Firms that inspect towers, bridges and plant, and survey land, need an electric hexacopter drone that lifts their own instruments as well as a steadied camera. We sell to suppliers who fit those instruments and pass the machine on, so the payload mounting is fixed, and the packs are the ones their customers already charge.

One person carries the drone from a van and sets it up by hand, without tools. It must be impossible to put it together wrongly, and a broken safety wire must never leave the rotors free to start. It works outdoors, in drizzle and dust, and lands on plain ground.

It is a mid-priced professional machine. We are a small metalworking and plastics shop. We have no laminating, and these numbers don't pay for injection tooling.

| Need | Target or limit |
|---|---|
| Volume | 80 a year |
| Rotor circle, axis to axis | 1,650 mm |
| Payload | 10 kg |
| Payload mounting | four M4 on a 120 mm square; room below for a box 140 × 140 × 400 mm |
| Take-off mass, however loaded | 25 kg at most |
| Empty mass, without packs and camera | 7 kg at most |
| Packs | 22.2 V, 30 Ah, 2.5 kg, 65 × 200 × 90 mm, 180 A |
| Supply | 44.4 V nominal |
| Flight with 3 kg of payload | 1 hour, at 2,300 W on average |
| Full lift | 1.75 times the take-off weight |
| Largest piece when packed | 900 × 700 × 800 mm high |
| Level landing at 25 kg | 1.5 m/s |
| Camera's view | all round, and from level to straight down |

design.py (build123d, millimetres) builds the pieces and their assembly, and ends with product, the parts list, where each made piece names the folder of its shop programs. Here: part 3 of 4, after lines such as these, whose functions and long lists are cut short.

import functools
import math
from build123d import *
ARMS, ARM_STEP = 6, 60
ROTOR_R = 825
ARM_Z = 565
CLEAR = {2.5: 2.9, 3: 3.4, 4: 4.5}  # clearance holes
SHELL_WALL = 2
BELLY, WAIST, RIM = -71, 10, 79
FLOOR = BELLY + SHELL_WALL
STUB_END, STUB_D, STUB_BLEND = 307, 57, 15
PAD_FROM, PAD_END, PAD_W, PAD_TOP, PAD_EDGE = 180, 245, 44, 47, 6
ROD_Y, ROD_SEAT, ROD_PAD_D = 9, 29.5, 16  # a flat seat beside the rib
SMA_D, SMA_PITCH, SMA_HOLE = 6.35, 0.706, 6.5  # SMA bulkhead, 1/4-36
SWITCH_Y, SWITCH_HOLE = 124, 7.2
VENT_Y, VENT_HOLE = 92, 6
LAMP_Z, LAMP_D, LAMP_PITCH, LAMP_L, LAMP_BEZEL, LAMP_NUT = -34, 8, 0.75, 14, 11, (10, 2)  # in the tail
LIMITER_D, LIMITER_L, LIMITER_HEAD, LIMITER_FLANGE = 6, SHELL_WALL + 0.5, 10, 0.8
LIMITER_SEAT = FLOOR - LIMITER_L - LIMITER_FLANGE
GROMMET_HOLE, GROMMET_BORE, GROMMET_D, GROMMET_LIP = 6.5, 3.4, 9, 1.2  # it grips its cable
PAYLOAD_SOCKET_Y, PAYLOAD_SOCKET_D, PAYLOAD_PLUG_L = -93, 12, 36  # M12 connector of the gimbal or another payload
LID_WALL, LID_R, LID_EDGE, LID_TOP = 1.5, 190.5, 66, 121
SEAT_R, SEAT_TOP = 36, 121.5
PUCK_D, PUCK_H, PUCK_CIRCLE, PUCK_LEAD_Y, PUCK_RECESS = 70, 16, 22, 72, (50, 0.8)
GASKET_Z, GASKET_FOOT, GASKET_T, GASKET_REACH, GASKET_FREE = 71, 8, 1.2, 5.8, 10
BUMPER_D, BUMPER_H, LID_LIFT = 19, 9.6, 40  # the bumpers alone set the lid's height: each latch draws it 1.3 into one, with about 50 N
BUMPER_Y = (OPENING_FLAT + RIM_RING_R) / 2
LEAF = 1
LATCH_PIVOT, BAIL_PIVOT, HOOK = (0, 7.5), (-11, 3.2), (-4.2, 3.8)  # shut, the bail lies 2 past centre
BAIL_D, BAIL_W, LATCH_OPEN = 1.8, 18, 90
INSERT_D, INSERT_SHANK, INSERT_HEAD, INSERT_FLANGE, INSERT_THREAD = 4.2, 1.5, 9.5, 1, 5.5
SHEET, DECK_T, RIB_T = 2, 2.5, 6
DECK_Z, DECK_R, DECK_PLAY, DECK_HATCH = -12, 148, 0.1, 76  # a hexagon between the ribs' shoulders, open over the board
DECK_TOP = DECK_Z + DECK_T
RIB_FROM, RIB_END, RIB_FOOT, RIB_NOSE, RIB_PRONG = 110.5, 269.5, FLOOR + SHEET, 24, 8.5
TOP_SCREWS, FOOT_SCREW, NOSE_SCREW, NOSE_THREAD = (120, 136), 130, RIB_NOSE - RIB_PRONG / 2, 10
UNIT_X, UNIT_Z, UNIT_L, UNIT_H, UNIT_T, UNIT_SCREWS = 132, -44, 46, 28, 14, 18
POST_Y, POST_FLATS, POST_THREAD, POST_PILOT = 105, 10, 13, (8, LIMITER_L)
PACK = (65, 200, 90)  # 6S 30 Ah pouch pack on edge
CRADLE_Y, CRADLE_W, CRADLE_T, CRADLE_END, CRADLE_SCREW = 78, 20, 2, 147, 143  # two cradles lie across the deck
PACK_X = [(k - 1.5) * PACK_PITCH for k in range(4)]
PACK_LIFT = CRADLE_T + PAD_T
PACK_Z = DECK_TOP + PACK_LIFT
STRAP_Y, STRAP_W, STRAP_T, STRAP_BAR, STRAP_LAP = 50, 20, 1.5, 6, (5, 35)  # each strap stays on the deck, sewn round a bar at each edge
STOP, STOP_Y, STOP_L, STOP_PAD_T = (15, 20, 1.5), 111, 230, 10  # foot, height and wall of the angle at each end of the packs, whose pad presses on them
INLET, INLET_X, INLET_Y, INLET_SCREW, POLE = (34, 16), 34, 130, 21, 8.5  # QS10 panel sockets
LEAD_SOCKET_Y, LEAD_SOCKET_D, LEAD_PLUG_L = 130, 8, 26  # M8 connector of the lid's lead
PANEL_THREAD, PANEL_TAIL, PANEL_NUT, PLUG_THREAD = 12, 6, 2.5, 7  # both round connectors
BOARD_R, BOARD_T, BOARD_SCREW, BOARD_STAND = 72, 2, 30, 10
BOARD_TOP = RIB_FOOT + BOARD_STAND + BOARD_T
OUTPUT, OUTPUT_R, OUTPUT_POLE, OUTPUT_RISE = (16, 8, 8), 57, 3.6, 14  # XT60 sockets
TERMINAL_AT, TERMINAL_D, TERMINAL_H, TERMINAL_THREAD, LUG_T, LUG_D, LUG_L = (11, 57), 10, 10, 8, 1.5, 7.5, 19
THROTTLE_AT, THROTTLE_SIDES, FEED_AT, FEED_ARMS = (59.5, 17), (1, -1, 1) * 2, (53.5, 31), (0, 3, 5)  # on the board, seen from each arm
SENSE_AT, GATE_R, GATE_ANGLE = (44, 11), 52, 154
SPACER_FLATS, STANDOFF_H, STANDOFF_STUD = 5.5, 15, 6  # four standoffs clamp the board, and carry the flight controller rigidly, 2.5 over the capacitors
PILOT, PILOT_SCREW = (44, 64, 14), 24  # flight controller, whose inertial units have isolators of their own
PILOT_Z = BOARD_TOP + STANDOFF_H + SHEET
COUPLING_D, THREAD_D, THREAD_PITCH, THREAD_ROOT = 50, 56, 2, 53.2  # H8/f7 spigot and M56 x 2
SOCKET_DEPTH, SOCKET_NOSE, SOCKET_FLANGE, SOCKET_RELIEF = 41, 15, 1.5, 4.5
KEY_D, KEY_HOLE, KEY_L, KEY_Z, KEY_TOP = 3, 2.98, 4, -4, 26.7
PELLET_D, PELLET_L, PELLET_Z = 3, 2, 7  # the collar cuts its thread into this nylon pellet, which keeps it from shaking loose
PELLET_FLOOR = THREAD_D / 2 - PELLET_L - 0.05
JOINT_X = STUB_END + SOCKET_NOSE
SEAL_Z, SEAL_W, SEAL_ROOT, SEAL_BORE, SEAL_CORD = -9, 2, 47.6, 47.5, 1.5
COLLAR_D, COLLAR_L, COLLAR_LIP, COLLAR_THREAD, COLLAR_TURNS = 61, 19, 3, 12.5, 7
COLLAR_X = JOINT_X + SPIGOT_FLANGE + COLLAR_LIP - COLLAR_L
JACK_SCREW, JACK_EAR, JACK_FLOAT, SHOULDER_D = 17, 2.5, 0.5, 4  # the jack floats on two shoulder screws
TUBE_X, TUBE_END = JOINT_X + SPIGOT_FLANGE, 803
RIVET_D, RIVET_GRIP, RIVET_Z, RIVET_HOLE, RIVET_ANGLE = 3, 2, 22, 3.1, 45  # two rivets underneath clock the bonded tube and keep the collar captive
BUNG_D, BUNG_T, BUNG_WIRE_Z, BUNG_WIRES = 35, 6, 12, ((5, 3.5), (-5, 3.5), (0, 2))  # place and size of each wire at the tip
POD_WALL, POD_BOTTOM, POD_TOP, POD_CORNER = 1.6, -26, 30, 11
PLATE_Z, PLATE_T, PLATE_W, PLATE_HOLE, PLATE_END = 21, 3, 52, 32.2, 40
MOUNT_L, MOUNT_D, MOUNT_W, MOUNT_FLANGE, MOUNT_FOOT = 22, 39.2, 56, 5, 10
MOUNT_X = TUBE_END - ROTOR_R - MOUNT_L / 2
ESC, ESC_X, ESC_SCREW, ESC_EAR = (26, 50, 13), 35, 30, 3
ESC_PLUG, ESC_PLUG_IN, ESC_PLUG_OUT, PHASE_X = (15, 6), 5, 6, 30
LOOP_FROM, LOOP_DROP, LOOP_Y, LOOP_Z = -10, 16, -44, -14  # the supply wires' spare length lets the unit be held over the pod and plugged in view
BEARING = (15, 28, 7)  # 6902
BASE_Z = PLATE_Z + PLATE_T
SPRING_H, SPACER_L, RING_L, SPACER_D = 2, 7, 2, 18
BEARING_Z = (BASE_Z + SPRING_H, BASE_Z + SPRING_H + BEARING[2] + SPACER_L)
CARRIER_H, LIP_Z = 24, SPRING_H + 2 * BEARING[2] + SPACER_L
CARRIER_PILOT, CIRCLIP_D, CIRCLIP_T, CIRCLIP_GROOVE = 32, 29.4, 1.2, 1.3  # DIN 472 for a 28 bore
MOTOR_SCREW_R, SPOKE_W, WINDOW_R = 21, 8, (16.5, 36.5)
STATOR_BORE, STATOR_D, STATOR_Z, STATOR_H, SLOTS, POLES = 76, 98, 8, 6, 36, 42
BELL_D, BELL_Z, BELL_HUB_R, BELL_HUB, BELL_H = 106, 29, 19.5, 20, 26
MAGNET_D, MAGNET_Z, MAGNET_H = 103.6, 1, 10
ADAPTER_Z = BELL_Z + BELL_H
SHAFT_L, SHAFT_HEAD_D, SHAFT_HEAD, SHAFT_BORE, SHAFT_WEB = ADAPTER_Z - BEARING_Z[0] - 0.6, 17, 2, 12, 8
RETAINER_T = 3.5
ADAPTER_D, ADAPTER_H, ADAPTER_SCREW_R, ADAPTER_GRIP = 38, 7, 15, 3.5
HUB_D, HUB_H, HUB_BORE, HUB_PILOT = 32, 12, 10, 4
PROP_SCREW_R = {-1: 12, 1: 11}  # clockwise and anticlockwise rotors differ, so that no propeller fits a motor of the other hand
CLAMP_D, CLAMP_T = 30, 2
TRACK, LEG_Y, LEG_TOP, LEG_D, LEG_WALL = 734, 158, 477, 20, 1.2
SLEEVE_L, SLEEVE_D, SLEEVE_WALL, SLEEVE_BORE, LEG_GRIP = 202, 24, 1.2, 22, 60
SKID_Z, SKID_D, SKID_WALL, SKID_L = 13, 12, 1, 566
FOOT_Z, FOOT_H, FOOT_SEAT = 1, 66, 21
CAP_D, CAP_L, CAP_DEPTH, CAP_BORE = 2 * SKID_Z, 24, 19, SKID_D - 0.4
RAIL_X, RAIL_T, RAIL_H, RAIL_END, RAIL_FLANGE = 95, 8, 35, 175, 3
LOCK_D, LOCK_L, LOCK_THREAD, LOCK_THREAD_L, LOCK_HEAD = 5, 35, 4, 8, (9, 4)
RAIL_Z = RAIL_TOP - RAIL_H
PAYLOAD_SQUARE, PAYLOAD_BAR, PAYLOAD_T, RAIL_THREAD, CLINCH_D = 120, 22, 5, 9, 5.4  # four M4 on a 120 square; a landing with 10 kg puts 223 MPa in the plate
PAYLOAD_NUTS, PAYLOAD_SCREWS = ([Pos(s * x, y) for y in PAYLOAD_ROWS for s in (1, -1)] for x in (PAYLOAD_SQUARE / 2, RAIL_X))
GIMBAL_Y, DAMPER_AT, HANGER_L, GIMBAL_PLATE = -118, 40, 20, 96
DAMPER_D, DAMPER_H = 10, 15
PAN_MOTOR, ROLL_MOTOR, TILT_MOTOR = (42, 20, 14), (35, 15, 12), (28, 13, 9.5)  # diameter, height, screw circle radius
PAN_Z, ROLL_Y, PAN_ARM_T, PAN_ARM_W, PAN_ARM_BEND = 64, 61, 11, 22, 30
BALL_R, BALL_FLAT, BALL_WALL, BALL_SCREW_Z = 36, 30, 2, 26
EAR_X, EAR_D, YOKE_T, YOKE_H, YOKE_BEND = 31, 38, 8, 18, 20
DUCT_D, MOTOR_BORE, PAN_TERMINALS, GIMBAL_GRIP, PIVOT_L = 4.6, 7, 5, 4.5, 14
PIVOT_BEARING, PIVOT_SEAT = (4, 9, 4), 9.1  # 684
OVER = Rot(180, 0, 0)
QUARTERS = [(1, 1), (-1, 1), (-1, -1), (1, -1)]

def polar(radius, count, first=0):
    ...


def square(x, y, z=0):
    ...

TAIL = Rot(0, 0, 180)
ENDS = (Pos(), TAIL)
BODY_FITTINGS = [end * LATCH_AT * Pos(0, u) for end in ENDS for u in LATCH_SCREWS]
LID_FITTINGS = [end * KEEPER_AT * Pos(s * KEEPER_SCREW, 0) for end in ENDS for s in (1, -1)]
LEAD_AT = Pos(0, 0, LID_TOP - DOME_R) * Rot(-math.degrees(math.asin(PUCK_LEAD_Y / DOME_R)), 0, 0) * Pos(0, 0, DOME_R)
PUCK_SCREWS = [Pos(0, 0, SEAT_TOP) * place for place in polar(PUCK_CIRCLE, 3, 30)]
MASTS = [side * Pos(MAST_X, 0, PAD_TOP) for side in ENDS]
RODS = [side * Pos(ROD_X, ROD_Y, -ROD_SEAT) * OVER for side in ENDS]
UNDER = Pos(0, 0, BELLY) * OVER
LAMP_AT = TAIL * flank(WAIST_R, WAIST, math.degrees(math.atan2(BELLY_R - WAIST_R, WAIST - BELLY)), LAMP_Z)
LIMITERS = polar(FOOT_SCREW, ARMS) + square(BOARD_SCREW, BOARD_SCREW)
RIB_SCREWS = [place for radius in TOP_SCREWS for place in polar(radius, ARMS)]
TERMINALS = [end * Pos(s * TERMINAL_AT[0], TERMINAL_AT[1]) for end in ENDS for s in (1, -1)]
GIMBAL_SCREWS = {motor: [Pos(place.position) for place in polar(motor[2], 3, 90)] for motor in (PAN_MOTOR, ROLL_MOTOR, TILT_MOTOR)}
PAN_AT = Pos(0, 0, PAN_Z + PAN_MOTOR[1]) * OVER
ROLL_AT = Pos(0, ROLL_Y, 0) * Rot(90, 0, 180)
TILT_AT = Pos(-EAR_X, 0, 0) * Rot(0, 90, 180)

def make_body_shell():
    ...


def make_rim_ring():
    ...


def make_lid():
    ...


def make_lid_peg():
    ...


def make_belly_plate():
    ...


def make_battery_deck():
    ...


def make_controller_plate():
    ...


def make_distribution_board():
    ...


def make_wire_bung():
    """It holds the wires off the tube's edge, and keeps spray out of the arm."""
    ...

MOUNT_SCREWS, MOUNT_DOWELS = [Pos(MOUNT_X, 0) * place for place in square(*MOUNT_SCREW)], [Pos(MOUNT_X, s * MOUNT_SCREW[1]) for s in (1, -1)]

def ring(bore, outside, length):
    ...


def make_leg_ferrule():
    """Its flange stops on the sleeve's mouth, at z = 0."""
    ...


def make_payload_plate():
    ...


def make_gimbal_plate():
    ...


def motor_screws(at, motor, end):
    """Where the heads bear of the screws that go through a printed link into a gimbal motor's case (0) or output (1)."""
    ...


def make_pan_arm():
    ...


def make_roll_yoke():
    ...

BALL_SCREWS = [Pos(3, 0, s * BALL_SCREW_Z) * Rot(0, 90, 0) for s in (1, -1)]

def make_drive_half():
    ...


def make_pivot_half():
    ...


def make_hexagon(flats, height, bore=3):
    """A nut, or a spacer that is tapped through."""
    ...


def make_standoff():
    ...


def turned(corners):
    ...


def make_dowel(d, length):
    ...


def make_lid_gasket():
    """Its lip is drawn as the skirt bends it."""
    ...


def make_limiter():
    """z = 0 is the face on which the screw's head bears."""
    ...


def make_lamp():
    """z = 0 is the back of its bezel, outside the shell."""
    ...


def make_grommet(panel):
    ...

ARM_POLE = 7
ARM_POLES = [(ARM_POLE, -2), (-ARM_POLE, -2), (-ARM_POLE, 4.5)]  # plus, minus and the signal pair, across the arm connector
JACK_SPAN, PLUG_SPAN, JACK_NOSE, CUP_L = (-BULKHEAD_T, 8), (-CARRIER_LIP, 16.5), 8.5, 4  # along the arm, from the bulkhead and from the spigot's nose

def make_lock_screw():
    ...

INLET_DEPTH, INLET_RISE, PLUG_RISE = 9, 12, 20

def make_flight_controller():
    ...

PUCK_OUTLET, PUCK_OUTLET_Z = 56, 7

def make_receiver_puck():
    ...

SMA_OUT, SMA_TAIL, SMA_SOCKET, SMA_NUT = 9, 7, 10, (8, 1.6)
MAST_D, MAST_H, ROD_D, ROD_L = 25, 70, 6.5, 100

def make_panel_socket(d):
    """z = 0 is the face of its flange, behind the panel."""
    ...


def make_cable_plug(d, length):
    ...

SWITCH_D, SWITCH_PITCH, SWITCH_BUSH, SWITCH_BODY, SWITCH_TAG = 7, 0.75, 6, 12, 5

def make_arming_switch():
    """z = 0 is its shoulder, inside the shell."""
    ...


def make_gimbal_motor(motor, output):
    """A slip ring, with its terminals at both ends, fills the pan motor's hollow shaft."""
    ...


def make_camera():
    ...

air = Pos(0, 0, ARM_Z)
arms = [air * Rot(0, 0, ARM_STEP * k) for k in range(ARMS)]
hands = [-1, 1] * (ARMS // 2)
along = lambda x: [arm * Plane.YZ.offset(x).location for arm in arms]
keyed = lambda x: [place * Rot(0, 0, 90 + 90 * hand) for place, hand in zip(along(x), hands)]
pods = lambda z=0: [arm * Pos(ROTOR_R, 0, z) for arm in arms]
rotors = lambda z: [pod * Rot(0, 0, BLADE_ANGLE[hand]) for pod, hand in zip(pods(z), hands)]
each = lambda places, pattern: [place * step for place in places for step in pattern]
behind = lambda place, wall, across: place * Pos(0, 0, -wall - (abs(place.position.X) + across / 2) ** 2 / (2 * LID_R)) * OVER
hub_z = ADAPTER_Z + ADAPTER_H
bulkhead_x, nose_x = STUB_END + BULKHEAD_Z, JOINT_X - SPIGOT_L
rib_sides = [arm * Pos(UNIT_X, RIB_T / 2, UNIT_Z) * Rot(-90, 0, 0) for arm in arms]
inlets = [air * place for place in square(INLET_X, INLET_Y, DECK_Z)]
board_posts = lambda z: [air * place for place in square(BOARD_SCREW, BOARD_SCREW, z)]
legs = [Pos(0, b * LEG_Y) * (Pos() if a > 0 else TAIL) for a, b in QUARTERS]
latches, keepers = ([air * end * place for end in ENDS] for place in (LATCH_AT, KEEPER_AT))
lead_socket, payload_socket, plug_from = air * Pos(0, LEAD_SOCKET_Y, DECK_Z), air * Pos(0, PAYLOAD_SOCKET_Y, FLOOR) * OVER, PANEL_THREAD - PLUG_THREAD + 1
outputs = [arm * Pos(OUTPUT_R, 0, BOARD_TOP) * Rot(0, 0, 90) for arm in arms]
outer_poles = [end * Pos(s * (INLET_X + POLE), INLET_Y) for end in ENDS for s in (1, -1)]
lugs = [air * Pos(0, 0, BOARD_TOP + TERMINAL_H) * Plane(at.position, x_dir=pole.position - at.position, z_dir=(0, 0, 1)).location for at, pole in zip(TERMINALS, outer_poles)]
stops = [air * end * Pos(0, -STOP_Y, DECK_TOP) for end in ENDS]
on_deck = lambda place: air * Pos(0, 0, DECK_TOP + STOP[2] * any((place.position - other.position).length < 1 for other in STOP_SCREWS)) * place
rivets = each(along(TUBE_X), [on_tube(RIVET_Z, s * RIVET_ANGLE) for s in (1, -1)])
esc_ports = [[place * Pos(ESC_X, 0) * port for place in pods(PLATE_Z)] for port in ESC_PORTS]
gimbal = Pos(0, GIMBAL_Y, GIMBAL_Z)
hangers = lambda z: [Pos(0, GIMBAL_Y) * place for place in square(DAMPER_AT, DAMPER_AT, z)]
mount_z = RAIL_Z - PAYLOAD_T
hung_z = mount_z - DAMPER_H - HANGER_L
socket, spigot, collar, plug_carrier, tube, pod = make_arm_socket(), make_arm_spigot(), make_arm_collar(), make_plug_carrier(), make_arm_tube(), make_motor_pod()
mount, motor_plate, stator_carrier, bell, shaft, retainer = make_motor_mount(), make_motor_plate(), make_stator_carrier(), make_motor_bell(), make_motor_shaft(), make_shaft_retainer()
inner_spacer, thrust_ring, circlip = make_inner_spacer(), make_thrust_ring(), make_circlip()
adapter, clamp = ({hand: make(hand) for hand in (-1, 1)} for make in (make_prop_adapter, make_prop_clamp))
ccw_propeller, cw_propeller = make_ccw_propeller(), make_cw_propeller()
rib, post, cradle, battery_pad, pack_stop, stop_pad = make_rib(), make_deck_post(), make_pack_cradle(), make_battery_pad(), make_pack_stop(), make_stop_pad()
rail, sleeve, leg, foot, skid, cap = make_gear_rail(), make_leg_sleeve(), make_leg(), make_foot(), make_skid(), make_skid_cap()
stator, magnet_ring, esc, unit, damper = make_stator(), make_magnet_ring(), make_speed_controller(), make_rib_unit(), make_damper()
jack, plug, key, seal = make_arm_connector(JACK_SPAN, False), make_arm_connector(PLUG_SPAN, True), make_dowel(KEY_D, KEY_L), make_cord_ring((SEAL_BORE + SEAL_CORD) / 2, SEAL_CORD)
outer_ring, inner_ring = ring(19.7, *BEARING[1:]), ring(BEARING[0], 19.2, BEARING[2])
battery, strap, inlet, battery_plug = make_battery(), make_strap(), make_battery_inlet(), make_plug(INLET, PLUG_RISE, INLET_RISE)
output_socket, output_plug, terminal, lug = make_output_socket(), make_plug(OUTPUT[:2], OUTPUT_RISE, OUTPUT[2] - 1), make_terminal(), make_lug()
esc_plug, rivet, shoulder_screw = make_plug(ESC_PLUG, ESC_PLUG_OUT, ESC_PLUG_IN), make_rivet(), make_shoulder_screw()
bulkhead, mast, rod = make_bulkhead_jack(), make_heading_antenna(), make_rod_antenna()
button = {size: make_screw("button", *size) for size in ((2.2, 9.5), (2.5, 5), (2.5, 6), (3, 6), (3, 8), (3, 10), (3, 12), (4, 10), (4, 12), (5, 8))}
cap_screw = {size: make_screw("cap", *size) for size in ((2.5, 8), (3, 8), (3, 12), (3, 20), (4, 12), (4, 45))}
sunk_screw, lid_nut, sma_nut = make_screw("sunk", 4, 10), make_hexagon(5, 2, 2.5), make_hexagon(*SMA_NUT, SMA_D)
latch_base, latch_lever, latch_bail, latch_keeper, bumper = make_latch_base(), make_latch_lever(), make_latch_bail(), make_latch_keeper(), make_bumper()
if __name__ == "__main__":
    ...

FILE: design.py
    bung, pellet, wave_spring = make_wire_bung(), make_dowel(PELLET_D, PELLET_L), ring(23, BEARING[1] - 0.4, SPRING_H)
    board_spacer, hanger, standoff, limiter = make_hexagon(SPACER_FLATS, BOARD_STAND), make_hexagon(SPACER_FLATS, HANGER_L), make_standoff(), make_limiter()
    insert_floor = INSERT_THREAD - INSERT_SHANK

    insert = turned([(1.5, -INSERT_SHANK), (INSERT_D / 2, -INSERT_SHANK), (INSERT_D / 2, 0), (INSERT_HEAD / 2, 0), (INSERT_HEAD / 2, INSERT_FLANGE), (2.5, INSERT_FLANGE),
                     (2.5, insert_floor + 1), (0, insert_floor + 1), (0, insert_floor), (1.5, insert_floor)])
    clinch_nut = turned([(2, -0.9), (CLINCH_D / 2, -0.9), (CLINCH_D / 2, 0), (3.95, 0), (3.95, 2), (2, 2)])
    lock_screw, ferrule, mount_dowel = make_lock_screw(), make_leg_ferrule(), make_dowel(KEY_D, MOUNT_FLANGE + PLATE_T)

    assembly = Compound(children=[
        air * make_body_shell(),  # Body shell-1
        air * make_lid(),  # Lid-1
        air * make_lid_peg(),  # Lid peg-1
        air * Pos(0, 0, GASKET_Z) * make_lid_gasket(),  # Lid gasket-1
        air * Pos(0, 0, RIM) * make_rim_ring(),  # Rim ring-1
        *[air * end * Pos(0, -BUMPER_Y, RIM + SHEET) * bumper for end in ENDS],  # Lid bumper
        *[place * latch_base for place in latches],  # Latch base
        *[place * latch_lever for place in latches],  # Latch lever
        *[place * latch_bail for place in latches],  # Latch bail
        *[place * latch_keeper for place in keepers],  # Latch keeper
        *[air * place * Pos(0, 0, LEAF) * button[3, 6] for place in BODY_FITTINGS],  # Fitting screw
        *[air * place * Pos(0, 0, LEAF) * button[2.5, 5] for place in LID_FITTINGS],  # Lid screw
        *[air * behind(place, SHELL_WALL, INSERT_HEAD) * insert for place in BODY_FITTINGS],  # Fitting insert
        *[air * behind(place, LID_WALL + 0.3, 6.4) * lid_nut for place in LID_FITTINGS],  # Lid nut
        air * Pos(0, 0, SEAT_TOP) * make_receiver_puck(),  # Receiver puck-1
        *[air * place * Pos(0, 0, -LID_WALL) * OVER * button[3, 6] for place in PUCK_SCREWS],  # Puck screw
        air * LEAD_AT * make_grommet(LID_WALL),  # Lid grommet-1
        *[air * place * Pos(0, 0, -SHELL_WALL) * bulkhead for place in MASTS],  # Mast jack
        *[air * place * Pos(0, 0, -SHELL_WALL) * bulkhead for place in RODS],  # Rod jack
        *[air * place * sma_nut for place in MASTS + RODS],  # Antenna nut
        *[air * place * mast for place in MASTS],  # Heading antenna
        *[air * place * rod for place in RODS],  # Rod antenna
        air * Pos(0, SWITCH_Y, SHELL_WALL) * UNDER * make_arming_switch(),  # Arming switch-1
        air * Pos(0, SWITCH_Y) * UNDER * make_hexagon(10, 1.8, SWITCH_D),  # Switch nut-1
        air * LAMP_AT * make_lamp(),  # Safe lamp-1
        air * behind(LAMP_AT, SHELL_WALL, LAMP_BEZEL) * make_hexagon(*LAMP_NUT, LAMP_D),  # Lamp nut-1
        air * Pos(0, VENT_Y, FLOOR) * turned([(0, 0), (9.5, 0), (9.5, 0.5), (0, 0.5)]),  # Vent membrane-1
        payload_socket * make_panel_socket(PAYLOAD_SOCKET_D),  # Payload socket-1
        payload_socket * Pos(0, 0, SHELL_WALL) * make_hexagon(15, PANEL_NUT, PAYLOAD_SOCKET_D),  # Payload socket nut-1
        payload_socket * Pos(0, 0, plug_from) * make_cable_plug(PAYLOAD_SOCKET_D, PAYLOAD_PLUG_L),  # Payload plug-1
        air * Pos(0, 0, FLOOR) * make_belly_plate(),  # Belly plate-1
        *[arm * Pos(0, RIB_T / 2) * Rot(90, 0, 0) * rib for arm in arms],  # Rib
        *[place * cap_screw[3, 12] for place in each(along(bulkhead_x), polar(NOSE_SCREW, 2, 90))],  # Socket screw
        *[air * Pos(0, 0, LIMITER_SEAT) * place * limiter for place in LIMITERS],  # Belly limiter
        *[arm * Pos(FOOT_SCREW, 0, LIMITER_SEAT) * OVER * button[3, 12] for arm in arms],  # Rib foot screw
        *[on_deck(place) * button[3, 8] for place in RIB_SCREWS],  # Rib top screw
        *[rib_sides[k] * unit for k in (0, 3)],  # Avionics regulator
        rib_sides[4] * unit,  # Data radio-1
        rib_sides[2] * unit,  # Heading receiver-1
        rib_sides[1] * unit,  # Control receiver-1
        rib_sides[5] * unit,  # Payload regulator-1
        *[place * button[3, 10] for place in each(rib_sides, [Pos(s * UNIT_SCREWS, 0, -RIB_T) * OVER for s in (1, -1)])],  # Module screw
        *[place * board_spacer for place in board_posts(RIB_FOOT)],  # Board spacer
        *[place * OVER * button[3, 10] for place in board_posts(LIMITER_SEAT)],  # Belly screw
        air * Pos(0, 0, BOARD_TOP - BOARD_T) * make_distribution_board(),  # Distribution board-1
        *[place * output_socket for place in outputs],  # Output socket
        *[place * Pos(0, 0, OUTPUT[2]) * output_plug for place in outputs],  # Output plug
        *[air * Pos(0, 0, BOARD_TOP) * place * terminal for place in TERMINALS],  # Battery terminal
        *[place * lug for place in lugs],  # Battery lug
        *[place * Pos(0, 0, LUG_T) * button[5, 8] for place in lugs],  # Lug screw
        *[place * standoff for place in board_posts(BOARD_TOP)],  # Board standoff
        air * Pos(0, 0, PILOT_Z - SHEET) * make_controller_plate(),  # Controller plate-1
        *[place * button[3, 6] for place in board_posts(PILOT_Z)],  # Controller plate screw
        air * Pos(0, 0, PILOT_Z) * make_flight_controller(),  # Flight controller-1
        *[air * Pos(0, s * PILOT_SCREW, PILOT_Z - SHEET) * OVER * button[3, 6] for s in (1, -1)],  # Flight controller screw
        *[air * place * post for place in square(RAIL_X, POST_Y, FLOOR)],  # Deck post
        air * Pos(0, 0, DECK_Z) * make_battery_deck(),  # Battery deck-1
        *[on_deck(place) * button[4, 12] for place in square(RAIL_X, POST_Y)],  # Deck screw
        *[place * pack_stop for place in stops],  # Pack stop
        *[place * Pos(0, STOP[2], (STOP[1] + PACK_LIFT) / 2) * Rot(-90, 0, 0) * stop_pad for place in stops],  # Stop pad
        *[place * inlet for place in inlets],  # Battery inlet
        *[place * button[3, 6] for place in each(inlets, [Pos(s * INLET_SCREW, 0, DECK_T) for s in (1, -1)])],  # Inlet screw
        lead_socket * make_panel_socket(LEAD_SOCKET_D),  # Lead socket-1
        lead_socket * Pos(0, 0, DECK_T) * make_hexagon(10, PANEL_NUT, LEAD_SOCKET_D),  # Lead socket nut-1
        lead_socket * Pos(0, 0, plug_from) * make_cable_plug(LEAD_SOCKET_D, LEAD_PLUG_L),  # Lead plug-1
        *[air * Pos(0, s * CRADLE_Y, DECK_TOP) * cradle for s in (1, -1)],  # Pack cradle
        *[air * place * button[3, 6] for place in square(CRADLE_SCREW, CRADLE_Y, DECK_TOP + CRADLE_T)],  # Cradle screw
        *[air * Pos(x, s * CRADLE_Y, DECK_TOP + CRADLE_T) * battery_pad for s in (1, -1) for x in PACK_X],  # Battery pad
        *[air * Pos(x, 0, PACK_Z) * battery for x in PACK_X],  # Battery
        *[air * Pos(0, s * STRAP_Y) * strap for s in (1, -1)],  # Battery strap
        *[place * Pos(0, 0, INLET_RISE) * battery_plug for place in inlets],  # Battery plug
        *[place * socket for place in keyed(STUB_END)],  # Arm socket
        *[place * Pos(0, PELLET_FLOOR, PELLET_Z) * Rot(-90, 0, 0) * pellet for place in keyed(STUB_END)],  # Locking pellet
        *[place * Pos(0, KEY_TOP, KEY_Z) * Rot(90, 0, 0) * key for place in keyed(STUB_END)],  # Arm key
        *[place * jack for place in along(bulkhead_x)],  # Arm jack
        *[place * shoulder_screw for place in each(along(bulkhead_x), polar(JACK_SCREW, 2))],  # Jack screw
        *[place * plug_carrier for place in along(nose_x)],  # Plug carrier
        *[place * plug for place in along(nose_x)],  # Arm plug
        *[place * spigot for place in keyed(JOINT_X)],  # Arm spigot
        *[place * seal for place in along(JOINT_X + SEAL_Z)],  # Arm seal
        *[place * collar for place in along(COLLAR_X)],  # Arm collar
        *[place * tube for place in along(TUBE_X)],  # Arm tube
        *[place * rivet for place in rivets],  # Tube rivet
        *[place * bung for place in along(TUBE_END - BUNG_T - 2)],  # Wire bung
        *[place * pod for place in pods()],  # Motor pod
        *[place * mount for place in along(ROTOR_R + MOUNT_X)],  # Motor mount
        *[place * Pos(MOUNT_X, 0) * OVER * button[4, 10] for place in pods(POD_BOTTOM)],  # Pod screw
        *[place * motor_plate for place in pods(PLATE_Z)],  # Motor plate
        *[place * mount_dowel for place in each(pods(PLATE_Z - MOUNT_FLANGE), MOUNT_DOWELS)],  # Mount dowel
        *[place * OVER * button[3, 8] for place in each(pods(PLATE_Z - MOUNT_FLANGE), MOUNT_SCREWS)],  # Mount screw
        *[place * Pos(ESC_X, 0) * esc for place in pods(PLATE_Z)],  # Speed controller
        *[place * Pos(ESC_X, s * ESC_SCREW) * OVER * button[3, 6] for place in pods(PLATE_Z - ESC_EAR) for s in (1, -1)],  # Speed controller screw
        *[place * esc_plug for place in esc_ports[0]],  # Supply plug
        *[place * esc_plug for place in esc_ports[1]],  # Phase plug
        *[place * stator_carrier for place in pods(BASE_Z)],  # Stator carrier
        *[place * OVER * cap_screw[4, 12] for place in each(pods(PLATE_Z), polar(MOTOR_SCREW_R, 4, 45))],  # Motor screw
        *[place * stator for place in pods(BASE_Z + STATOR_Z)],  # Stator
        *[place * outer_ring for place in each(pods(), [Pos(0, 0, z) for z in BEARING_Z])],  # Bearing outer ring
        *[place * inner_ring for place in each(pods(), [Pos(0, 0, z) for z in BEARING_Z])],  # Bearing inner ring
        *[place * wave_spring for place in pods(BASE_Z)],  # Wave spring
        *[place * circlip for place in pods(BASE_Z - CIRCLIP_T)],  # Circlip
        *[place * inner_spacer for place in pods(BEARING_Z[0] + BEARING[2])],  # Inner spacer
        *[place * thrust_ring for place in pods(BASE_Z + LIP_Z)],  # Thrust ring
        *[place * shaft for place in rotors(ADAPTER_Z - SHAFT_L)],  # Motor shaft
        *[place * OVER * retainer for place in pods(BEARING_Z[0] - RETAINER_T)],  # Shaft retainer
        *[place * OVER * sunk_screw for place in pods(BEARING_Z[0] - RETAINER_T)],  # Shaft screw
        *[place * bell for place in rotors(BELL_Z)],  # Motor bell
        *[place * magnet_ring for place in rotors(BELL_Z + MAGNET_Z)],  # Magnet ring
        *[place * adapter[-1] for place in rotors(ADAPTER_Z)[0::2]],  # CW adapter
        *[place * adapter[1] for place in rotors(ADAPTER_Z)[1::2]],  # CCW adapter
        *[place * cap_screw[3, 8] for place in each(rotors(ADAPTER_Z + ADAPTER_GRIP), polar(ADAPTER_SCREW_R, 4, 45))],  # Adapter screw
        *[place * cw_propeller for place in rotors(hub_z)[0::2]],  # CW propeller
        *[place * ccw_propeller for place in rotors(hub_z)[1::2]],  # CCW propeller
        *[place * clamp[-1] for place in rotors(hub_z + HUB_H)[0::2]],  # CW clamp
        *[place * clamp[1] for place in rotors(hub_z + HUB_H)[1::2]],  # CCW clamp
        *[place * step * cap_screw[3, 20] for place, hand in zip(rotors(hub_z + HUB_H + CLAMP_T), hands) for step in polar(PROP_SCREW_R[hand], 4)],  # Propeller screw
        *[Pos(s * RAIL_X - RAIL_T / 2, 0, RAIL_Z) * Plane.YZ.location * rail for s in (1, -1)],  # Gear rail
        *[place * OVER * cap_screw[4, 45] for place in square(RAIL_X, POST_Y, RAIL_Z)],  # Rail screw
        *[end * Pos(0, LEG_Y, LEG_TOP) * sleeve for end in ENDS],  # Leg sleeve
        *[place * Pos(SLEEVE_L / 2, 0, LEG_TOP) * leg for place in legs],  # Leg
        *[place * Pos(SLEEVE_L / 2, 0, LEG_TOP) * Plane.YZ.location * ferrule for place in legs],  # Leg ferrule
        *[Pos(a * RAIL_X, b * RAIL_END, LEG_TOP) * Rot(-90 * b, 0, 0) * lock_screw for a, b in QUARTERS],  # Leg lock screw
        *[place * foot for place in square(TRACK / 2, LEG_Y, FOOT_Z)],  # Foot
        *[Pos(s * TRACK / 2, SKID_L / 2, SKID_Z) * Rot(90, 0, 0) * skid for s in (1, -1)],  # Skid
        *[Pos(a * TRACK / 2, b * (SKID_L / 2 - CAP_DEPTH), SKID_Z) * Rot(-90 * b, 0, 0) * cap for a, b in QUARTERS],  # Skid cap
        Pos(0, 0, mount_z) * make_payload_plate(),  # Payload plate-1
        *[Pos(0, 0, RAIL_Z) * place * clinch_nut for place in PAYLOAD_NUTS],  # Payload nut
        *[Pos(0, 0, mount_z) * place * OVER * button[4, 12] for place in PAYLOAD_SCREWS],  # Payload plate screw
        *[place * damper for place in hangers(mount_z - DAMPER_H)],  # Gimbal damper
        *[place * hanger for place in hangers(hung_z)],  # Gimbal hanger
        *[place * button[3, 8] for place in hangers(RAIL_Z)],  # Damper screw
        *[place * OVER * button[3, 8] for place in hangers(hung_z - SHEET)],  # Hanger screw
        Pos(0, GIMBAL_Y, hung_z - SHEET) * make_gimbal_plate(),  # Gimbal plate-1
        gimbal * PAN_AT * make_gimbal_motor(PAN_MOTOR, 0),  # Pan motor case-1
        gimbal * PAN_AT * make_gimbal_motor(PAN_MOTOR, 1),  # Pan motor output-1
        gimbal * make_pan_arm(),  # Pan arm-1
        gimbal * ROLL_AT * make_gimbal_motor(ROLL_MOTOR, 0),  # Roll motor case-1
        gimbal * ROLL_AT * make_gimbal_motor(ROLL_MOTOR, 1),  # Roll motor output-1
        gimbal * make_roll_yoke(),  # Roll yoke-1
        gimbal * TILT_AT * make_gimbal_motor(TILT_MOTOR, 0),  # Tilt motor case-1
        gimbal * TILT_AT * make_gimbal_motor(TILT_MOTOR, 1),  # Tilt motor output-1
        gimbal * make_drive_half(),  # Ball drive half-1
        gimbal * make_pivot_half(),  # Ball pivot half-1
        gimbal * make_camera(),  # Camera-1
        gimbal * Plane.YZ.offset(BALL_FLAT - PIVOT_BEARING[2]).location * ring(6, *PIVOT_BEARING[1:]),  # Pivot outer ring-1
        gimbal * Plane.YZ.offset(BALL_FLAT - PIVOT_BEARING[2]).location * ring(PIVOT_BEARING[0], 5.6, PIVOT_BEARING[2]),  # Pivot inner ring-1
        gimbal * Plane.YZ.offset(EAR_X + YOKE_T - PIVOT_L).location * make_dowel(PIVOT_BEARING[0], PIVOT_L),  # Pivot pin-1
        *[gimbal * place * button[2.2, 9.5] for place in BALL_SCREWS],  # Ball screw
        *[gimbal * PAN_AT * place * OVER * Pos(0, 0, SHEET) * button[2.5, 6] for place in GIMBAL_SCREWS[PAN_MOTOR]],  # Pan motor screw
        *[gimbal * place * cap_screw[2.5, 8] for place in motor_screws(PAN_AT, PAN_MOTOR, 1) + motor_screws(ROLL_AT, ROLL_MOTOR, 0)],  # Pan arm screw
        *[gimbal * place * cap_screw[2.5, 8] for place in motor_screws(ROLL_AT, ROLL_MOTOR, 1) + motor_screws(TILT_AT, TILT_MOTOR, 0)],  # Yoke screw
        *[gimbal * TILT_AT * Pos(0, 0, TILT_MOTOR[1] + BALL_WALL) * place * button[2.5, 6] for place in GIMBAL_SCREWS[TILT_MOTOR]],  # Tilt motor screw
    ])

    RED, BLACK, METAL, RED_METAL = "#d8212b paint", "#1c1c1e plastic", "#202022 anodised", "#a01822 anodised"

    def made(folder, material, finish):
        return {"folder": folder, "material": material, "finish": finish}

    def bought(name, grams, finish=BLACK, **more):
        return {"bought": name, "grams": grams, "finish": finish, **more}

    def screw(name):
        return {"bought": name, "finish": "stainless steel"}

    def thread(d, pitch, start, end, male=False):
        return {"male": male, "d": d, "pitch": pitch, "from": list(start), "to": list(end)}

    def tapped(places, d, pitch, depth):
        return [thread(d, pitch, place.position, (place * Pos(0, 0, depth)).position) for place in places]

    def gimbal_motor(name, motor, grams):
        sold_as = f"brushless gimbal motor {motor[0]} x {motor[1]} 12 V, hollow shaft, with encoder and driver" + " and slip ring for power and Ethernet" * (motor is PAN_MOTOR)
        return {f"{name} motor {part}": bought(sold_as, grams / 2, threads=tapped([Pos(0, 0, z) * place for place in GIMBAL_SCREWS[motor]], 2.5, 0.45, depth))
                for part, z, depth in (("case", 0, 5), ("output", motor[1], -5))}

    def module(name, grams):
        return bought(name, grams, threads=tapped([Pos(s * UNIT_SCREWS, 0) for s in (1, -1)], 3, 0.5, 6))

    def one(name, k):
        return f"{name}-{k + 1}"

    def some(name, count, k=0):
        return [one(name, k * count + j) for j in range(count)]

    def handed(name, k):
        return one(("CW " if hands[k] < 0 else "CCW ") + name, k // 2)

    sma_socket = [thread(SMA_D, SMA_PITCH, (0, 0, 2), (0, 0, SMA_SOCKET))]
    sma_barrel = [thread(SMA_D, SMA_PITCH, (0, 0, 0), (0, 0, SHELL_WALL + SMA_OUT), True)]
    damper_threads = [thread(3, 0.5, (0, 0, 0), (0, 0, -6), True), thread(3, 0.5, (0, 0, DAMPER_H), (0, 0, DAMPER_H - 5))]
    alloy, hard_alloy, laminate = "aluminium 6061-T6", "aluminium 7075-T6", "phenolic laminate"
    pieces = {
        "Body shell": made("body_shell", "PA6", RED),
        "Rim ring": made("rim_ring", hard_alloy, METAL),
        "Lid": made("lid", "ABS", RED),
        "Lid peg": made("lid_peg", "PA12", BLACK),
        "Rib": made("rib", hard_alloy, METAL),
        "Belly plate": made("belly_plate", hard_alloy, METAL),
        "Battery deck": made("battery_deck", hard_alloy, METAL),
        "Pack stop": made("pack_stop", alloy, METAL),
        "Stop pad": made("stop_pad", "foam", "dark grey foam"),
        "Deck post": made("deck_post", alloy, "aluminium"),
        "Pack cradle": made("pack_cradle", "PA12", BLACK),
        "Battery pad": made("battery_pad", "foam", "dark grey foam"),
        "Controller plate": made("controller_plate", laminate, BLACK),
        "Distribution board": made("distribution_board", "FR4", "green"),
        "Arm socket": {**made("arm_socket", hard_alloy, METAL), "threads": [thread(THREAD_D, THREAD_PITCH, (0, 0, SOCKET_NOSE), (0, 0, SOCKET_RELIEF), True)]},
        "Arm spigot": made("arm_spigot", hard_alloy, METAL),
        "Arm collar": {**made("arm_collar", alloy, METAL), "threads": [thread(THREAD_D, THREAD_PITCH, (0, 0, 0), (0, 0, COLLAR_THREAD))]},
        "Plug carrier": made("plug_carrier", "PA12", BLACK),
        "Arm tube": made("arm_tube", "aluminium 5052-H32", RED),
        "Wire bung": made("wire_bung", "foam", "black foam"),
        "Motor pod": made("motor_pod", "PA6", RED),
        "Motor mount": made("motor_mount", alloy, METAL),
        "Motor plate": made("motor_plate", hard_alloy, METAL),
        "Stator carrier": made("stator_carrier", alloy, METAL),
        "Inner spacer": made("inner_spacer", alloy, "aluminium"),
        "Thrust ring": made("thrust_ring", alloy, "aluminium"),
        "Motor shaft": made("motor_shaft", "stainless steel 303", "stainless steel"),
        "Shaft retainer": made("shaft_retainer", alloy, "aluminium"),
        "Motor bell": made("motor_bell", alloy, METAL),
        "CW adapter": made("cw_prop_adapter", alloy, METAL),
        "CCW adapter": made("ccw_prop_adapter", alloy, RED_METAL),
        "CW clamp": made("cw_prop_clamp", alloy, METAL),
        "CCW clamp": made("ccw_prop_clamp", alloy, RED_METAL),
        "Gear rail": made("gear_rail", alloy, METAL),
        "Leg sleeve": made("leg_sleeve", hard_alloy, METAL),
        "Leg": made("leg", hard_alloy, METAL),
        "Leg ferrule": made("leg_ferrule", hard_alloy, METAL),
        "Foot": made("foot", alloy, METAL),
        "Skid": made("skid", hard_alloy, METAL),
        "Skid cap": made("skid_cap", "rubber EPDM", "black rubber"),
        "Payload plate": made("payload_plate", alloy, METAL),
        "Gimbal plate": made("gimbal_plate", laminate, BLACK),
        "Pan arm": made("pan_arm", "PA12", BLACK),
        "Roll yoke": made("roll_yoke", "PA12", BLACK),
        "Ball drive half": made("ball_drive_half", "PA12", BLACK),
        "Ball pivot half": made("ball_pivot_half", "PA12", BLACK),
        **{f"{hand} propeller": bought(f"carbon propeller 30 x 10.5 in, {hand}, balanced, solid hub with four {CLEAR[3]} holes on a {2 * PROP_SCREW_R[turn]} circle, 200 N and 5500 rpm at most", 97)
           for hand, turn in (("CW", -1), ("CCW", 1))},
        **{name: bought("frameless outrunner motor 98 x 6, 36 slots and 42 magnets, 95 rpm/V, 50 V 30 A", grams, finish)
           for name, grams, finish in (("Stator", 110, "copper"), ("Magnet ring", 46, "steel"))},
        "Bearing outer ring": {"bought": "BEARING 6902"},
        "Bearing inner ring": {"bought": "BEARING 6902"},
        "Wave spring": bought("wave spring for a 28 bore, 3.2 free, 60 N at 2", 1, "steel", material="spring steel"),
        "Circlip": bought("circlip DIN 472 for a 28 bore", 1.8, "blackened steel", material="spring steel", flexible=True),
        "Pivot outer ring": {"bought": "BEARING 684"},
        "Pivot inner ring": {"bought": "BEARING 684"},
        "Speed controller": bought("potted brushless speed controller 40 A for 6S to 16S, 85 V peak, sensorless, with thermal pad and two sockets", 45),
        "Supply plug": bought("XT30 (2+2) plug 30 A", 2, "yellow plastic"),
        "Phase plug": bought("MR30 plug 30 A, three poles", 2, "yellow plastic"),
        "Flight controller": bought("flight controller 5 V 2.5 W for rigid mounting, three inertial units on built-in isolators, and barometer", 45, "grey plastic",
                                    threads=tapped([Pos(0, s * PILOT_SCREW) for s in (1, -1)], 3, 0.5, 6)),
        "Avionics regulator": module("step-down regulator module 100 V to 5 V 3 A", 18),
        "Payload regulator": module("step-down regulator module 100 V to 12 V 4 A", 22),
        "Data radio": module("telemetry and video radio module 5 V 4 W, with Ethernet port", 25),
        "Control receiver": module("radio-control receiver module 5 V 0.5 W, with a run contact that is open without power", 15),
        "Heading receiver": module("dual-antenna RTK receiver module 5 V 1 W", 25),
        "Receiver puck": bought("satellite receiver and compass puck 70 x 16, 5 V", 45, "#2c2e30 plastic", threads=tapped(polar(PUCK_CIRCLE, 3, 30), 3, 0.5, 6)),
        "Heading antenna": bought("helical satellite antenna 25 x 70, SMA", 18, threads=sma_socket),
        "Rod antenna": bought(f"rod antenna {ROD_L} long, SMA", 6, threads=sma_socket),
        "Mast jack": bought("SMA bulkhead jack for RG178, with O-ring", 4, "brass", threads=sma_barrel),
        "Rod jack": bought("SMA bulkhead jack for RG178, with O-ring", 4, "brass", threads=sma_barrel),
        "Antenna nut": bought("SMA panel nut 1/4-36", 0.4, "brass", threads=tapped([Pos()], SMA_D, SMA_PITCH, SMA_NUT[1])),
        **{name: piece for use, d, poles, grams in (("Lead", LEAD_SOCKET_D, 6, 5), ("Payload", PAYLOAD_SOCKET_D, 12, 11)) for name, piece in {
            f"{use} socket": bought(f"M{d} panel socket, {poles} poles", grams, "stainless steel", threads=[thread(d, 1, (0, 0, 0), (0, 0, PANEL_THREAD), True)]),
            f"{use} socket nut": bought(f"panel nut M{d}x1", d / 10, "stainless steel", threads=tapped([Pos()], d, 1, PANEL_NUT)),
            f"{use} plug": bought(f"M{d} cable plug, {poles} poles", grams, threads=tapped([Pos()], d, 1, PLUG_THREAD))}.items()},
        "Arming switch": bought("sealed latching push switch 24 V 1 A, gold contacts, closed when pressed in, M7 bush", 3, threads=[thread(SWITCH_D, SWITCH_PITCH, (0, 0, 0), (0, 0, SWITCH_BUSH), True)]),
        "Switch nut": bought("panel nut M7x0.75", 0.6, "stainless steel", threads=tapped([Pos()], SWITCH_D, SWITCH_PITCH, 1.8)),
        "Safe lamp": bought(f"sealed panel LED, green, 2 V 20 mA, M{LAMP_D} bush", 3, "green plastic", threads=[thread(LAMP_D, LAMP_PITCH, (0, 0, 0), (0, 0, -LAMP_L), True)]),
        "Lamp nut": bought(f"panel nut M{LAMP_D}x{LAMP_PITCH}", 0.6, "stainless steel", threads=tapped([Pos()], LAMP_D, LAMP_PITCH, LAMP_NUT[1])),
        "Belly limiter": bought(f"headed and knurled compression limiter for M3, {LIMITER_D} x {LIMITER_L}, aluminium", 0.3, "aluminium", material=alloy),
        "Vent membrane": bought("self-adhesive ePTFE vent 19", 0.2, "white plastic"),
        "Battery": bought("lithium-ion battery pack 6S 22.2 V 30 Ah 180 A, with 200 A fuse, protection and thermistor", 2500, "#3a4656 plastic"),
        "Battery strap": bought("polyester strap 20 x 650 in two lengths, with loop ends and an acetal cam buckle, 600 N", 14, "black fabric", material="fabric"),
        "Battery inlet": bought("QS10 panel connector 180 A, with brass inserts", 24, threads=tapped([Pos(s * INLET_SCREW, 0) for s in (1, -1)], 3, 0.5, -4)),
        "Battery plug": bought("QS10 anti-spark plug 180 A", 20),
        "Battery terminal": bought("solder-in terminal M5 180 A, tinned brass", 5.5, "steel", material="brass C360", threads=tapped([Pos(0, 0, TERMINAL_H)], 5, 0.8, -TERMINAL_THREAD)),
        "Battery lug": bought("crimp ring lug M5 for 8 AWG, tinned copper", 3.5, "steel", material="copper"),
        "Output socket": bought("XT60 board socket 60 A", 3.5, "yellow plastic"),
        "Output plug": bought("XT60 plug 60 A", 3.5, "yellow plastic"),
        "Arm jack": bought("floating panel connector 40 A, two power and two signal poles, female", 8, "yellow plastic"),
        "Arm plug": bought("panel connector 40 A, two power and two signal poles, male", 7, "yellow plastic"),
        "Jack screw": bought("low-head shoulder screw M3, shoulder 4 x 2.6", 1.1, "stainless steel", threads=[thread(3, 0.5, (0, 0, 0), (0, 0, -4), True)]),
        "Tube rivet": {"bought": f"RIVET {RIVET_D}x{RIVET_GRIP}", "finish": "aluminium"},
        "Arm key": {"bought": f"ISO2338 {KEY_D}x{KEY_L}"},
        "Mount dowel": {"bought": f"ISO2338 {KEY_D}x{MOUNT_FLANGE + PLATE_T}"},
        "Locking pellet": bought(f"nylon locking pellet {PELLET_D} x {PELLET_L}", 0.02, "white plastic", material="PA6"),
        "Arm seal": {"bought": f"ORING {SEAL_BORE}x{SEAL_CORD}"},

        "Lid gasket": bought(f"self-adhesive EPDM lip seal, foot {GASKET_FOOT}, lip {GASKET_FREE} free, joined to a ring", 24, "black rubber", material="rubber EPDM"),
        "Lid bumper": bought(f"self-adhesive domed rubber bumper {BUMPER_D} x {BUMPER_H}", 2, "black rubber", material="rubber"),
        "Lid grommet": bought(f"rubber grommet {GROMMET_HOLE} x {GROMMET_BORE}", 0.6, "black rubber", material="rubber"),
        **{f"Latch {part}": bought("stainless over-centre draw latch 45", grams, "stainless steel", material="stainless steel 304") for part, grams in (("base", 3), ("lever", 6), ("bail", 1.5))},
        "Latch keeper": bought("stainless keeper for draw latch", 2, "stainless steel", material="stainless steel 304"),
        "Gimbal damper": bought("silicone gel bobbin mount 10 x 15, M3 male and female, 1.5 N/mm", 3, "black rubber", threads=damper_threads),
        "Board standoff": bought(f"hexagon standoff M3 x {STANDOFF_H}, male and female, aluminium", 1, "aluminium",
                                 threads=[thread(3, 0.5, (0, 0, 0), (0, 0, -STANDOFF_STUD), True), *tapped([Pos(0, 0, STANDOFF_H)], 3, 0.5, -STANDOFF_STUD)]),
        "Board spacer": bought(f"hexagon spacer M3 x {BOARD_STAND}, aluminium", 0.6, "aluminium", threads=tapped([Pos()], 3, 0.5, BOARD_STAND)),
        "Gimbal hanger": bought(f"hexagon spacer M3 x {HANGER_L}, aluminium", 1.1, METAL, threads=tapped([Pos()], 3, 0.5, HANGER_L)),
        **gimbal_motor("Pan", PAN_MOTOR, 70), **gimbal_motor("Roll", ROLL_MOTOR, 44), **gimbal_motor("Tilt", TILT_MOTOR, 28),
        "Camera": bought("zoom camera module 12 V 3 W with lens, video encoder, inertial sensor and gimbal controller", 45, "#0c0e14 plastic"),
        "Pivot pin": {"bought": f"ISO2338 {PIVOT_BEARING[0]}x{PIVOT_L}"},
        "Payload nut": {"bought": "CLINCH M4"},
        "Leg lock screw": bought(f"shoulder screw M{LOCK_THREAD}, shoulder {LOCK_D} x {LOCK_L}, class 12.9, with locking patch", 7.5, "blackened steel",
                                 threads=[thread(LOCK_THREAD, 0.7, (0, 0, -LOCK_L), (0, 0, -LOCK_L - LOCK_THREAD_L), True)]),
        "Fitting insert": bought("flanged threaded insert M3 for bonding, closed end", 1, "stainless steel", threads=tapped([Pos(0, 0, -INSERT_SHANK)], 3, 0.5, INSERT_THREAD)),
        "Lid nut": screw("ISO4032 M2.5"),
        **{f"{use} screw": screw(name) for name, uses in {
            "ISO7380 M2.5x6": ("Pan motor", "Tilt motor"), "ISO7380 M2.5x5": ("Lid",), "ISO7380 M3x8": ("Mount", "Hanger", "Rib top", "Damper"),
            "ISO7380 M3x6": ("Fitting", "Puck", "Controller plate", "Flight controller", "Inlet", "Cradle", "Speed controller"),
            "ISO7380 M3x10": ("Module", "Belly"), "ISO7380 M3x12": ("Rib foot",), "ISO7380 M4x12": ("Deck", "Payload plate"), "ISO7380 M5x8": ("Lug",), "ISO4762 M3x12": ("Socket",),
            "ISO7380 M4x10": ("Pod",), "ISO4762 M2.5x8": ("Pan arm", "Yoke"), "ISO4762 M3x8": ("Adapter",), "ISO4762 M4x12": ("Motor",),
            "ISO4762 M3x20": ("Propeller",), "ISO4762 M4x45": ("Rail",), "ISO10642 M4x10": ("Shaft",), "TAPPING 2.2x9.5": ("Ball",)}.items() for use in uses},
    }

    modules = ["Avionics regulator-1", "Control receiver-1", "Heading receiver-1", "Avionics regulator-2", "Data radio-1", "Payload regulator-1"]
    # An arm pulls out once its collar is off, and a side of the landing gear once its two lock screws are out; both stand in the frame here
    bodies = {
        "frame": ["Body shell-1"],
        **{f"rotor {k + 1}": [*[one(name, k) for name in ("Motor bell", "Motor shaft", "Magnet ring", "Thrust ring", "Inner spacer", "Shaft retainer", "Shaft screw")],
                              *[handed(name, k) for name in ("adapter", "propeller", "clamp")], *some("Bearing inner ring", 2, k),
                              *some("Adapter screw", 4, k), *some("Propeller screw", 4, k)] for k in range(ARMS)},
        **{f"collar {k + 1}": [one("Arm collar", k)] for k in range(ARMS)},
        "lid": ["Lid-1", "Lid peg-1", "Receiver puck-1", "Lid grommet-1", *some("Latch keeper", 2), *some("Lid screw", 4), *some("Lid nut", 4), *some("Puck screw", 3)],
        **{f"latch {part} {k + 1}": [one(f"Latch {part}", k)] for k in range(2) for part in ("lever", "bail")},
        "pan arm": ["Pan arm-1", "Pan motor output-1", "Roll motor case-1", *some("Pan arm screw", 6)],
        "roll yoke": ["Roll yoke-1", "Roll motor output-1", "Tilt motor case-1", "Pivot pin-1", "Pivot inner ring-1", *some("Yoke screw", 6)],
        "camera ball": ["Ball drive half-1", "Ball pivot half-1", "Tilt motor output-1", "Camera-1", "Pivot outer ring-1", *some("Ball screw", 2), *some("Tilt motor screw", 3)],
    }

    joins = [
        *[[one(a, k), one(b, k), how] for k in range(ARMS) for a, b, how in (
            ("Plug carrier", "Arm spigot", "glue"), ("Arm plug", "Plug carrier", "glue"), ("Arm key", "Arm socket", "press"), ("Arm tube", "Arm spigot", "glue"),
            ("Locking pellet", "Arm socket", "glue"), ("Wire bung", "Arm tube", "press"), ("Motor pod", "Arm tube", "glue"), ("Motor mount", "Arm tube", "glue"),
            ("Motor mount", "Motor pod", "glue"), ("Stator", "Stator carrier", "glue"), ("Circlip", "Stator carrier", "snap"), ("Magnet ring", "Motor bell", "glue"), ("Motor shaft", "Motor bell", "press"))],
        *[[name, one("Motor mount", k), "press"] for k in range(ARMS) for name in some("Mount dowel", 2, k)],
        *[[one("Bearing outer ring", 2 * k + 1), one("Stator carrier", k), "glue"] for k in range(ARMS)],
        *[[name, "Body shell-1", "glue"] for name in ("Rim ring-1", "Lid gasket-1", "Vent membrane-1", *some("Arm socket", ARMS), *some("Fitting insert", 4))],
        *[[name, "Body shell-1", "press"] for name in some("Belly limiter", len(LIMITERS))],
        *[[name, "Rim ring-1", "glue"] for name in some("Lid bumper", 2)],
        ["Lid peg-1", "Lid-1", "glue"], ["Lid grommet-1", "Lid-1", "snap"],
        *[[name, one("Pack cradle", k), "glue"] for k in range(2) for name in some("Battery pad", 4, k)],
        *[[one("Stop pad", k), one("Pack stop", k), "glue"] for k in range(2)],
        *[[name, "Battery deck-1", "tie"] for name in some("Battery strap", 2)],
        *[[name, "Distribution board-1", "solder"] for name in some("Output socket", ARMS) + some("Battery terminal", 4)],
        *[[one(a, k), one(b, k), "press"] for a, b, count in (("Battery plug", "Battery inlet", 4), ("Output plug", "Output socket", ARMS), ("Supply plug", "Speed controller", ARMS),
                                                              ("Phase plug", "Speed controller", ARMS)) for k in range(count)],  # plugged by hand and held by sprung contacts
        *[[name, rail_name, "glue"] for name in some("Leg sleeve", 2) for rail_name in some("Gear rail", 2)],
        *[join for k, (a, _) in enumerate(QUARTERS) for join in (
            [one("Leg ferrule", k), one("Leg", k), "glue"], [one("Leg", k), one("Foot", k), "glue"], [one("Foot", k), one("Skid", a < 0), "glue"], [one("Skid cap", k), one("Skid", a < 0), "press"])],
        *[[name, "Payload plate-1", "press"] for name in some("Payload nut", 4)],  # clinched: the sheet flows into the nut's undercut
        ["Pivot pin-1", "Roll yoke-1", "glue"], ["Pivot outer ring-1", "Ball pivot half-1", "glue"], ["Camera-1", "Ball drive half-1", "glue"],
    ]

    def way(place, direction):
        return [round(v, 5) for v in (place * Pos(*direction)).position - place.position]

    def joint(name, on, moves, place, axis, **more):
        return {"name": name, "type": "hinge", "on": on, "moves": moves, "at": list(place.position), "axis": way(place, axis), **more}

    joints = [
        *[joint(f"rotor {k + 1}", "frame", f"rotor {k + 1}", place, (0, 0, 1)) for k, place in enumerate(pods(BEARING_Z[1]))],
        joint("pan", "frame", "pan arm", gimbal * Pos(0, 0, PAN_Z + PAN_MOTOR[1] / 2), (0, 0, 1)),
        joint("roll", "pan arm", "roll yoke", gimbal * Pos(0, ROLL_Y - ROLL_MOTOR[1] / 2, 0), (0, 1, 0), range=[-40, 40]),
        joint("tilt", "roll yoke", "camera ball", gimbal, (1, 0, 0), range=[-30, 100]),
        *[joint(f"collar {k + 1}", "frame", f"collar {k + 1}", place, (0, 0, 1), type="screw", pitch=THREAD_PITCH, range=[0, 360 * COLLAR_TURNS], comes_out=True,
                holds_by=[one("Arm collar", k), one("Arm spigot", k)]) for k, place in enumerate(along(COLLAR_X))],
        *[step for k, place in enumerate(latches) for step in (
            joint(f"latch {k + 1}", "frame", f"latch lever {k + 1}", place * Pos(0, *LATCH_PIVOT), (-1, 0, 0), range=[0, LATCH_OPEN], holds_by=[one("Latch bail", k), one("Latch keeper", k)]),
            joint(f"bail {k + 1}", f"latch lever {k + 1}", f"latch bail {k + 1}", place * Pos(0, *BAIL_PIVOT), (1, 0, 0), range=[-10, 110]))],
        joint("lid", "frame", "lid", air * Pos(0, 0, RIM), (0, 0, 1), type="slide", range=[0, LID_LIFT], comes_out=True, after={"latch 1": LATCH_OPEN, "latch 2": LATCH_OPEN}, holds_by="hand"),
    ]

    # Each rotor is direct drive: 95 rpm/V gives 0.1 N m per ampere, 15 A for good and 27 A at the peak. It lifts 41 N at 2700 rpm and 1.2 N m,
    # which is the hover at 25 kg, and 80 N at 3900 rpm and 2.5 N m on 44.4 V; full packs reach 4100 rpm.
    drives = [
        *[{"joint": f"rotor {k + 1}", "by": [one("Stator", k), one("Magnet ring", k)], "rated": 1.5, "peak": 2.7, "speed": 4100 * 6, "brake": False} for k in range(ARMS)],
        *[{"joint": name.lower(), "by": [f"{name} motor case-1", f"{name} motor output-1"], "rated": rated, "peak": 2 * rated, "speed": 120, "brake": False}
          for name, rated in (("Pan", 0.12), ("Roll", 0.06), ("Tilt", 0.03))],
    ]

    def cable(d, colour, corners, place=air, on="frame", bend=None):
        """Straight runs between corners, with bends of a little over three diameters; on names one body, or one for each corner."""
        points = [(place * Pos(*corner)).position for corner in corners]
        owners = [on] * len(points) if isinstance(on, str) else on
        ways = [(b - a).normalized() for a, b in zip(points, points[1:])]
        passes = [(owners[0], points[0], ways[0])]
        for k, (before, after) in enumerate(zip(ways, ways[1:]), 1):
            radius = (bend or {}).get(k, 3.3 * d)
            reach = radius * math.tan(math.radians(before.get_angle(after)) / 2)
            passes += [(owners[k], points[k] - before * reach, before), (owners[k], points[k] + after * reach, after)]
        passes.append((owners[-1], points[-1], ways[-1]))
        return {"d": d, "finish": f"{colour} rubber", "through": [[body, [round(v, 2) for v in at], [round(v, 4) for v in heading]] for body, at, heading in passes]}

    def seen_from(k, point):
        """A point given on arm k, in the body's own frame."""
        return tuple((Rot(0, 0, ARM_STEP * k) * Pos(*point)).position)

    def round_the_bay(first, last, z):
        return [tuple((Rot(0, 0, angle) * Pos(180, 0, z)).position) for angle in range(first, last + 1 if last > first else last - 1, 20 if last > first else -20)]

    def spare_length(y):
        """From the bung down to the pod's floor, under the speed controller and up to its supply plug."""
        x, turn = ROTOR_R + LOOP_FROM, ROTOR_R + PHASE_X + y
        return [(x, y, BUNG_WIRE_Z), (x + LOOP_DROP, y, LOOP_Z), (turn, y, LOOP_Z), (turn, LOOP_Y, LOOP_Z), (turn, LOOP_Y, BUNG_WIRE_Z), (turn, -ESC[1] / 2 - ESC_PLUG_OUT, BUNG_WIRE_Z)]

    def into_payload_socket(x, y):
        return [(x, PAYLOAD_SOCKET_Y + y, low_run), (x, PAYLOAD_SOCKET_Y + y, FLOOR + PANEL_TAIL)]

    jack_x, plug_x = bulkhead_x + JACK_SPAN[0] - CUP_L, nose_x + PLUG_SPAN[1] + CUP_L
    pilot_top, port_low, port_high, low_run = PILOT_Z + PILOT[2], PILOT_Z + 4, PILOT_Z + 10.5, -54
    unit_in, unit_out, unit_y = UNIT_X - UNIT_L / 2, UNIT_X + UNIT_L / 2, RIB_T / 2 + UNIT_T / 2
    coil_z, cup_z, plug_z, lug_z = BASE_Z + STATOR_Z - 2.5, DECK_Z - INLET_DEPTH - 3, DECK_Z + INLET_RISE + PLUG_RISE, BOARD_TOP + TERMINAL_H + LUG_T - LUG_D / 2
    mast_z, rod_z, pan_top = PAD_TOP - SHELL_WALL - SMA_TAIL, SHELL_WALL + SMA_TAIL - ROD_SEAT, hung_z - SHEET - ARM_Z
    lead_z, gate, main_d = SEAT_TOP + PUCK_OUTLET_Z, tuple(polar(GATE_R, 1, GATE_ANGLE)[0].position)[:2], 6.3

    # Main rail, 44.4 V (50.4 V full), 60 A in hover and 162 A peak: two strings of two 6S packs, the inner pair at the tail's inlets and the outer pair
    #   at the nose's, so that each is in balance alone. Each string bears the whole peak: 180 A packs with 200 A fuses, 180 A anti-spark plugs and
    #   terminals, 8 AWG leads, and shunts of its own on the distribution board. Pulling the plugs isolates everything.
    #   An ideal diode in each string, four 100 V 1.5 mohm transistors on the board, keeps one string from charging the other. A thin tap between
    #   its two packs, with a resistor at the inlet, shows each pack's voltage, and the flight controller won't start unless all are equally full.
    #   2.66 kWh at 2.3 kW give an hour with 3 kg of payload; with 10 kg it flies on the inner pair, to stay under 25 kg.
    #   Two 5 kW diodes clamp the rail under 83 V, and all that hangs on it bears 85 V or more.
    # Rotors 1 to 6: XT60 on the board, 14 AWG pair, arm connector, 40 A speed controller in the pod, three plugged phase leads to the stator (27 A peak).
    #   No brakes and no encoders: each speed controller senses the windings. Its throttle comes from the flight controller, through the board's stop gate, by a twisted pair.
    # Avionics rails, 2 x 5 V 3 A: a fused board output and a regulator each, into the flight controller, which feeds the data radio,
    #   control receiver, heading receiver and receiver puck through their data cables, and reads each string's current and each pack's voltage.
    # Payload rail, 12 V 4 A: fused board output, regulator, M12 socket in the belly, pan motor and its slip ring; from there one bundle each to the drivers
    #   and encoders in the roll and tilt motors, and one through their hollow shafts to the camera. The socket also carries the flight controller's
    #   commands, and the camera's video, which goes by Ethernet straight to the data radio.
    # Stop: a transistor on the board, biased from the main rail, shorts all six throttle lines, whatever the flight controller does, and the speed controllers
    #   switch off. Only a closed loop releases them: through the arming switch in the belly and the control receiver's run contact, in series, on doubled
    #   wires and locking plugs. An open lead, a plug that is out or a dead receiver means stop. The run contact is worked by radio from outside the rotors,
    #   so the switch alone starts nothing; it keeps its state if the link is lost in flight. The flight controller reads the stop line back, holds the
    #   throttles at zero while it is low, and must then be armed anew. The green lamp in the tail, fed from the board, burns only while the throttle lines are shorted.
    #   From lift-off to landing the flight controller latches the release of a closed loop by pulses through the gate's cable, so that a break only warns.
    #   The pilot's stop also comes through the receiver's data cable and ends the pulses, and so does a dead flight controller.
    cables = [
        *[cable(3.5, colour, [(OUTPUT_R, s * OUTPUT_POLE, BOARD_TOP + OUTPUT[2] + OUTPUT_RISE), (OUTPUT_R, s * OUTPUT_POLE, -21), (100, s * ARM_POLE, -21), (165, s * ARM_POLE, -21),
                              (235, s * ARM_POLE, -2), (jack_x, s * ARM_POLE, -2)], arm) for arm in arms for s, colour in ((1, "red"), (-1, "black"))],
        cable(3, "white", [(-PILOT[0] / 2, gate[1], port_high), (*gate, port_high), (*gate, BOARD_TOP)]),
        *[cable(2, "white", [(THROTTLE_AT[0], s * THROTTLE_AT[1], BOARD_TOP), (THROTTLE_AT[0], s * THROTTLE_AT[1], -17), (98, -ARM_POLE, -17), (162, -ARM_POLE, -17), (232, *ARM_POLES[2]), (jack_x, *ARM_POLES[2])], arm)
          for arm, s in zip(arms, THROTTLE_SIDES)],
        *[cable(d, colour, [(plug_x, y, z), (380, y, z), (740, to_y, BUNG_WIRE_Z), *spare_length(to_y)], arm)
          for arm in arms for (y, z), (to_y, d), colour in zip(ARM_POLES, BUNG_WIRES, ("red", "black", "white"))],
        *[cable(2.4, colour, [(x, ESC[1] / 2 + ESC_PLUG_OUT, BUNG_WIRE_Z), (x, y, BUNG_WIRE_Z), (coil_x, y, BUNG_WIRE_Z), (coil_x, y, coil_z)], place)
          for place in pods() for x, y, coil_x, colour in ((PHASE_X - 3, 39.2, -20, "blue"), (PHASE_X, 41.8, -14, "yellow"), (PHASE_X + 3, 44.4, 0, "black"))],
        *[cable(main_d, "red" if s > 0 else "black", [(x, INLET_Y, plug_z), (x, INLET_Y, 66), (x, PACK[1] / 2, 66)]) for a in (1, -1) for s in (1, -1) for x in [a * INLET_X + s * POLE]],
        *[cable(main_d, "red" if s > 0 else "black", [(a * INLET_X + s * POLE, INLET_Y, plug_z), (a * INLET_X + s * POLE, INLET_Y, z), (a * 90, INLET_Y, z), (a * 90, PACK[1] / 2, z)], air * TAIL)
          for a in (1, -1) for s in (1, -1) for z in [52 - 8 * a * s]],
        *[cable(main_d, colour, [tuple(pole.position + (0, 0, cup_z)), tuple(pole.position + (0, 0, lug_z)), (*tuple((place * Pos(LUG_L, 0)).position)[:2], lug_z)])
          for pole, place, colour in zip(outer_poles, lugs, ("red", "black") * 2)],
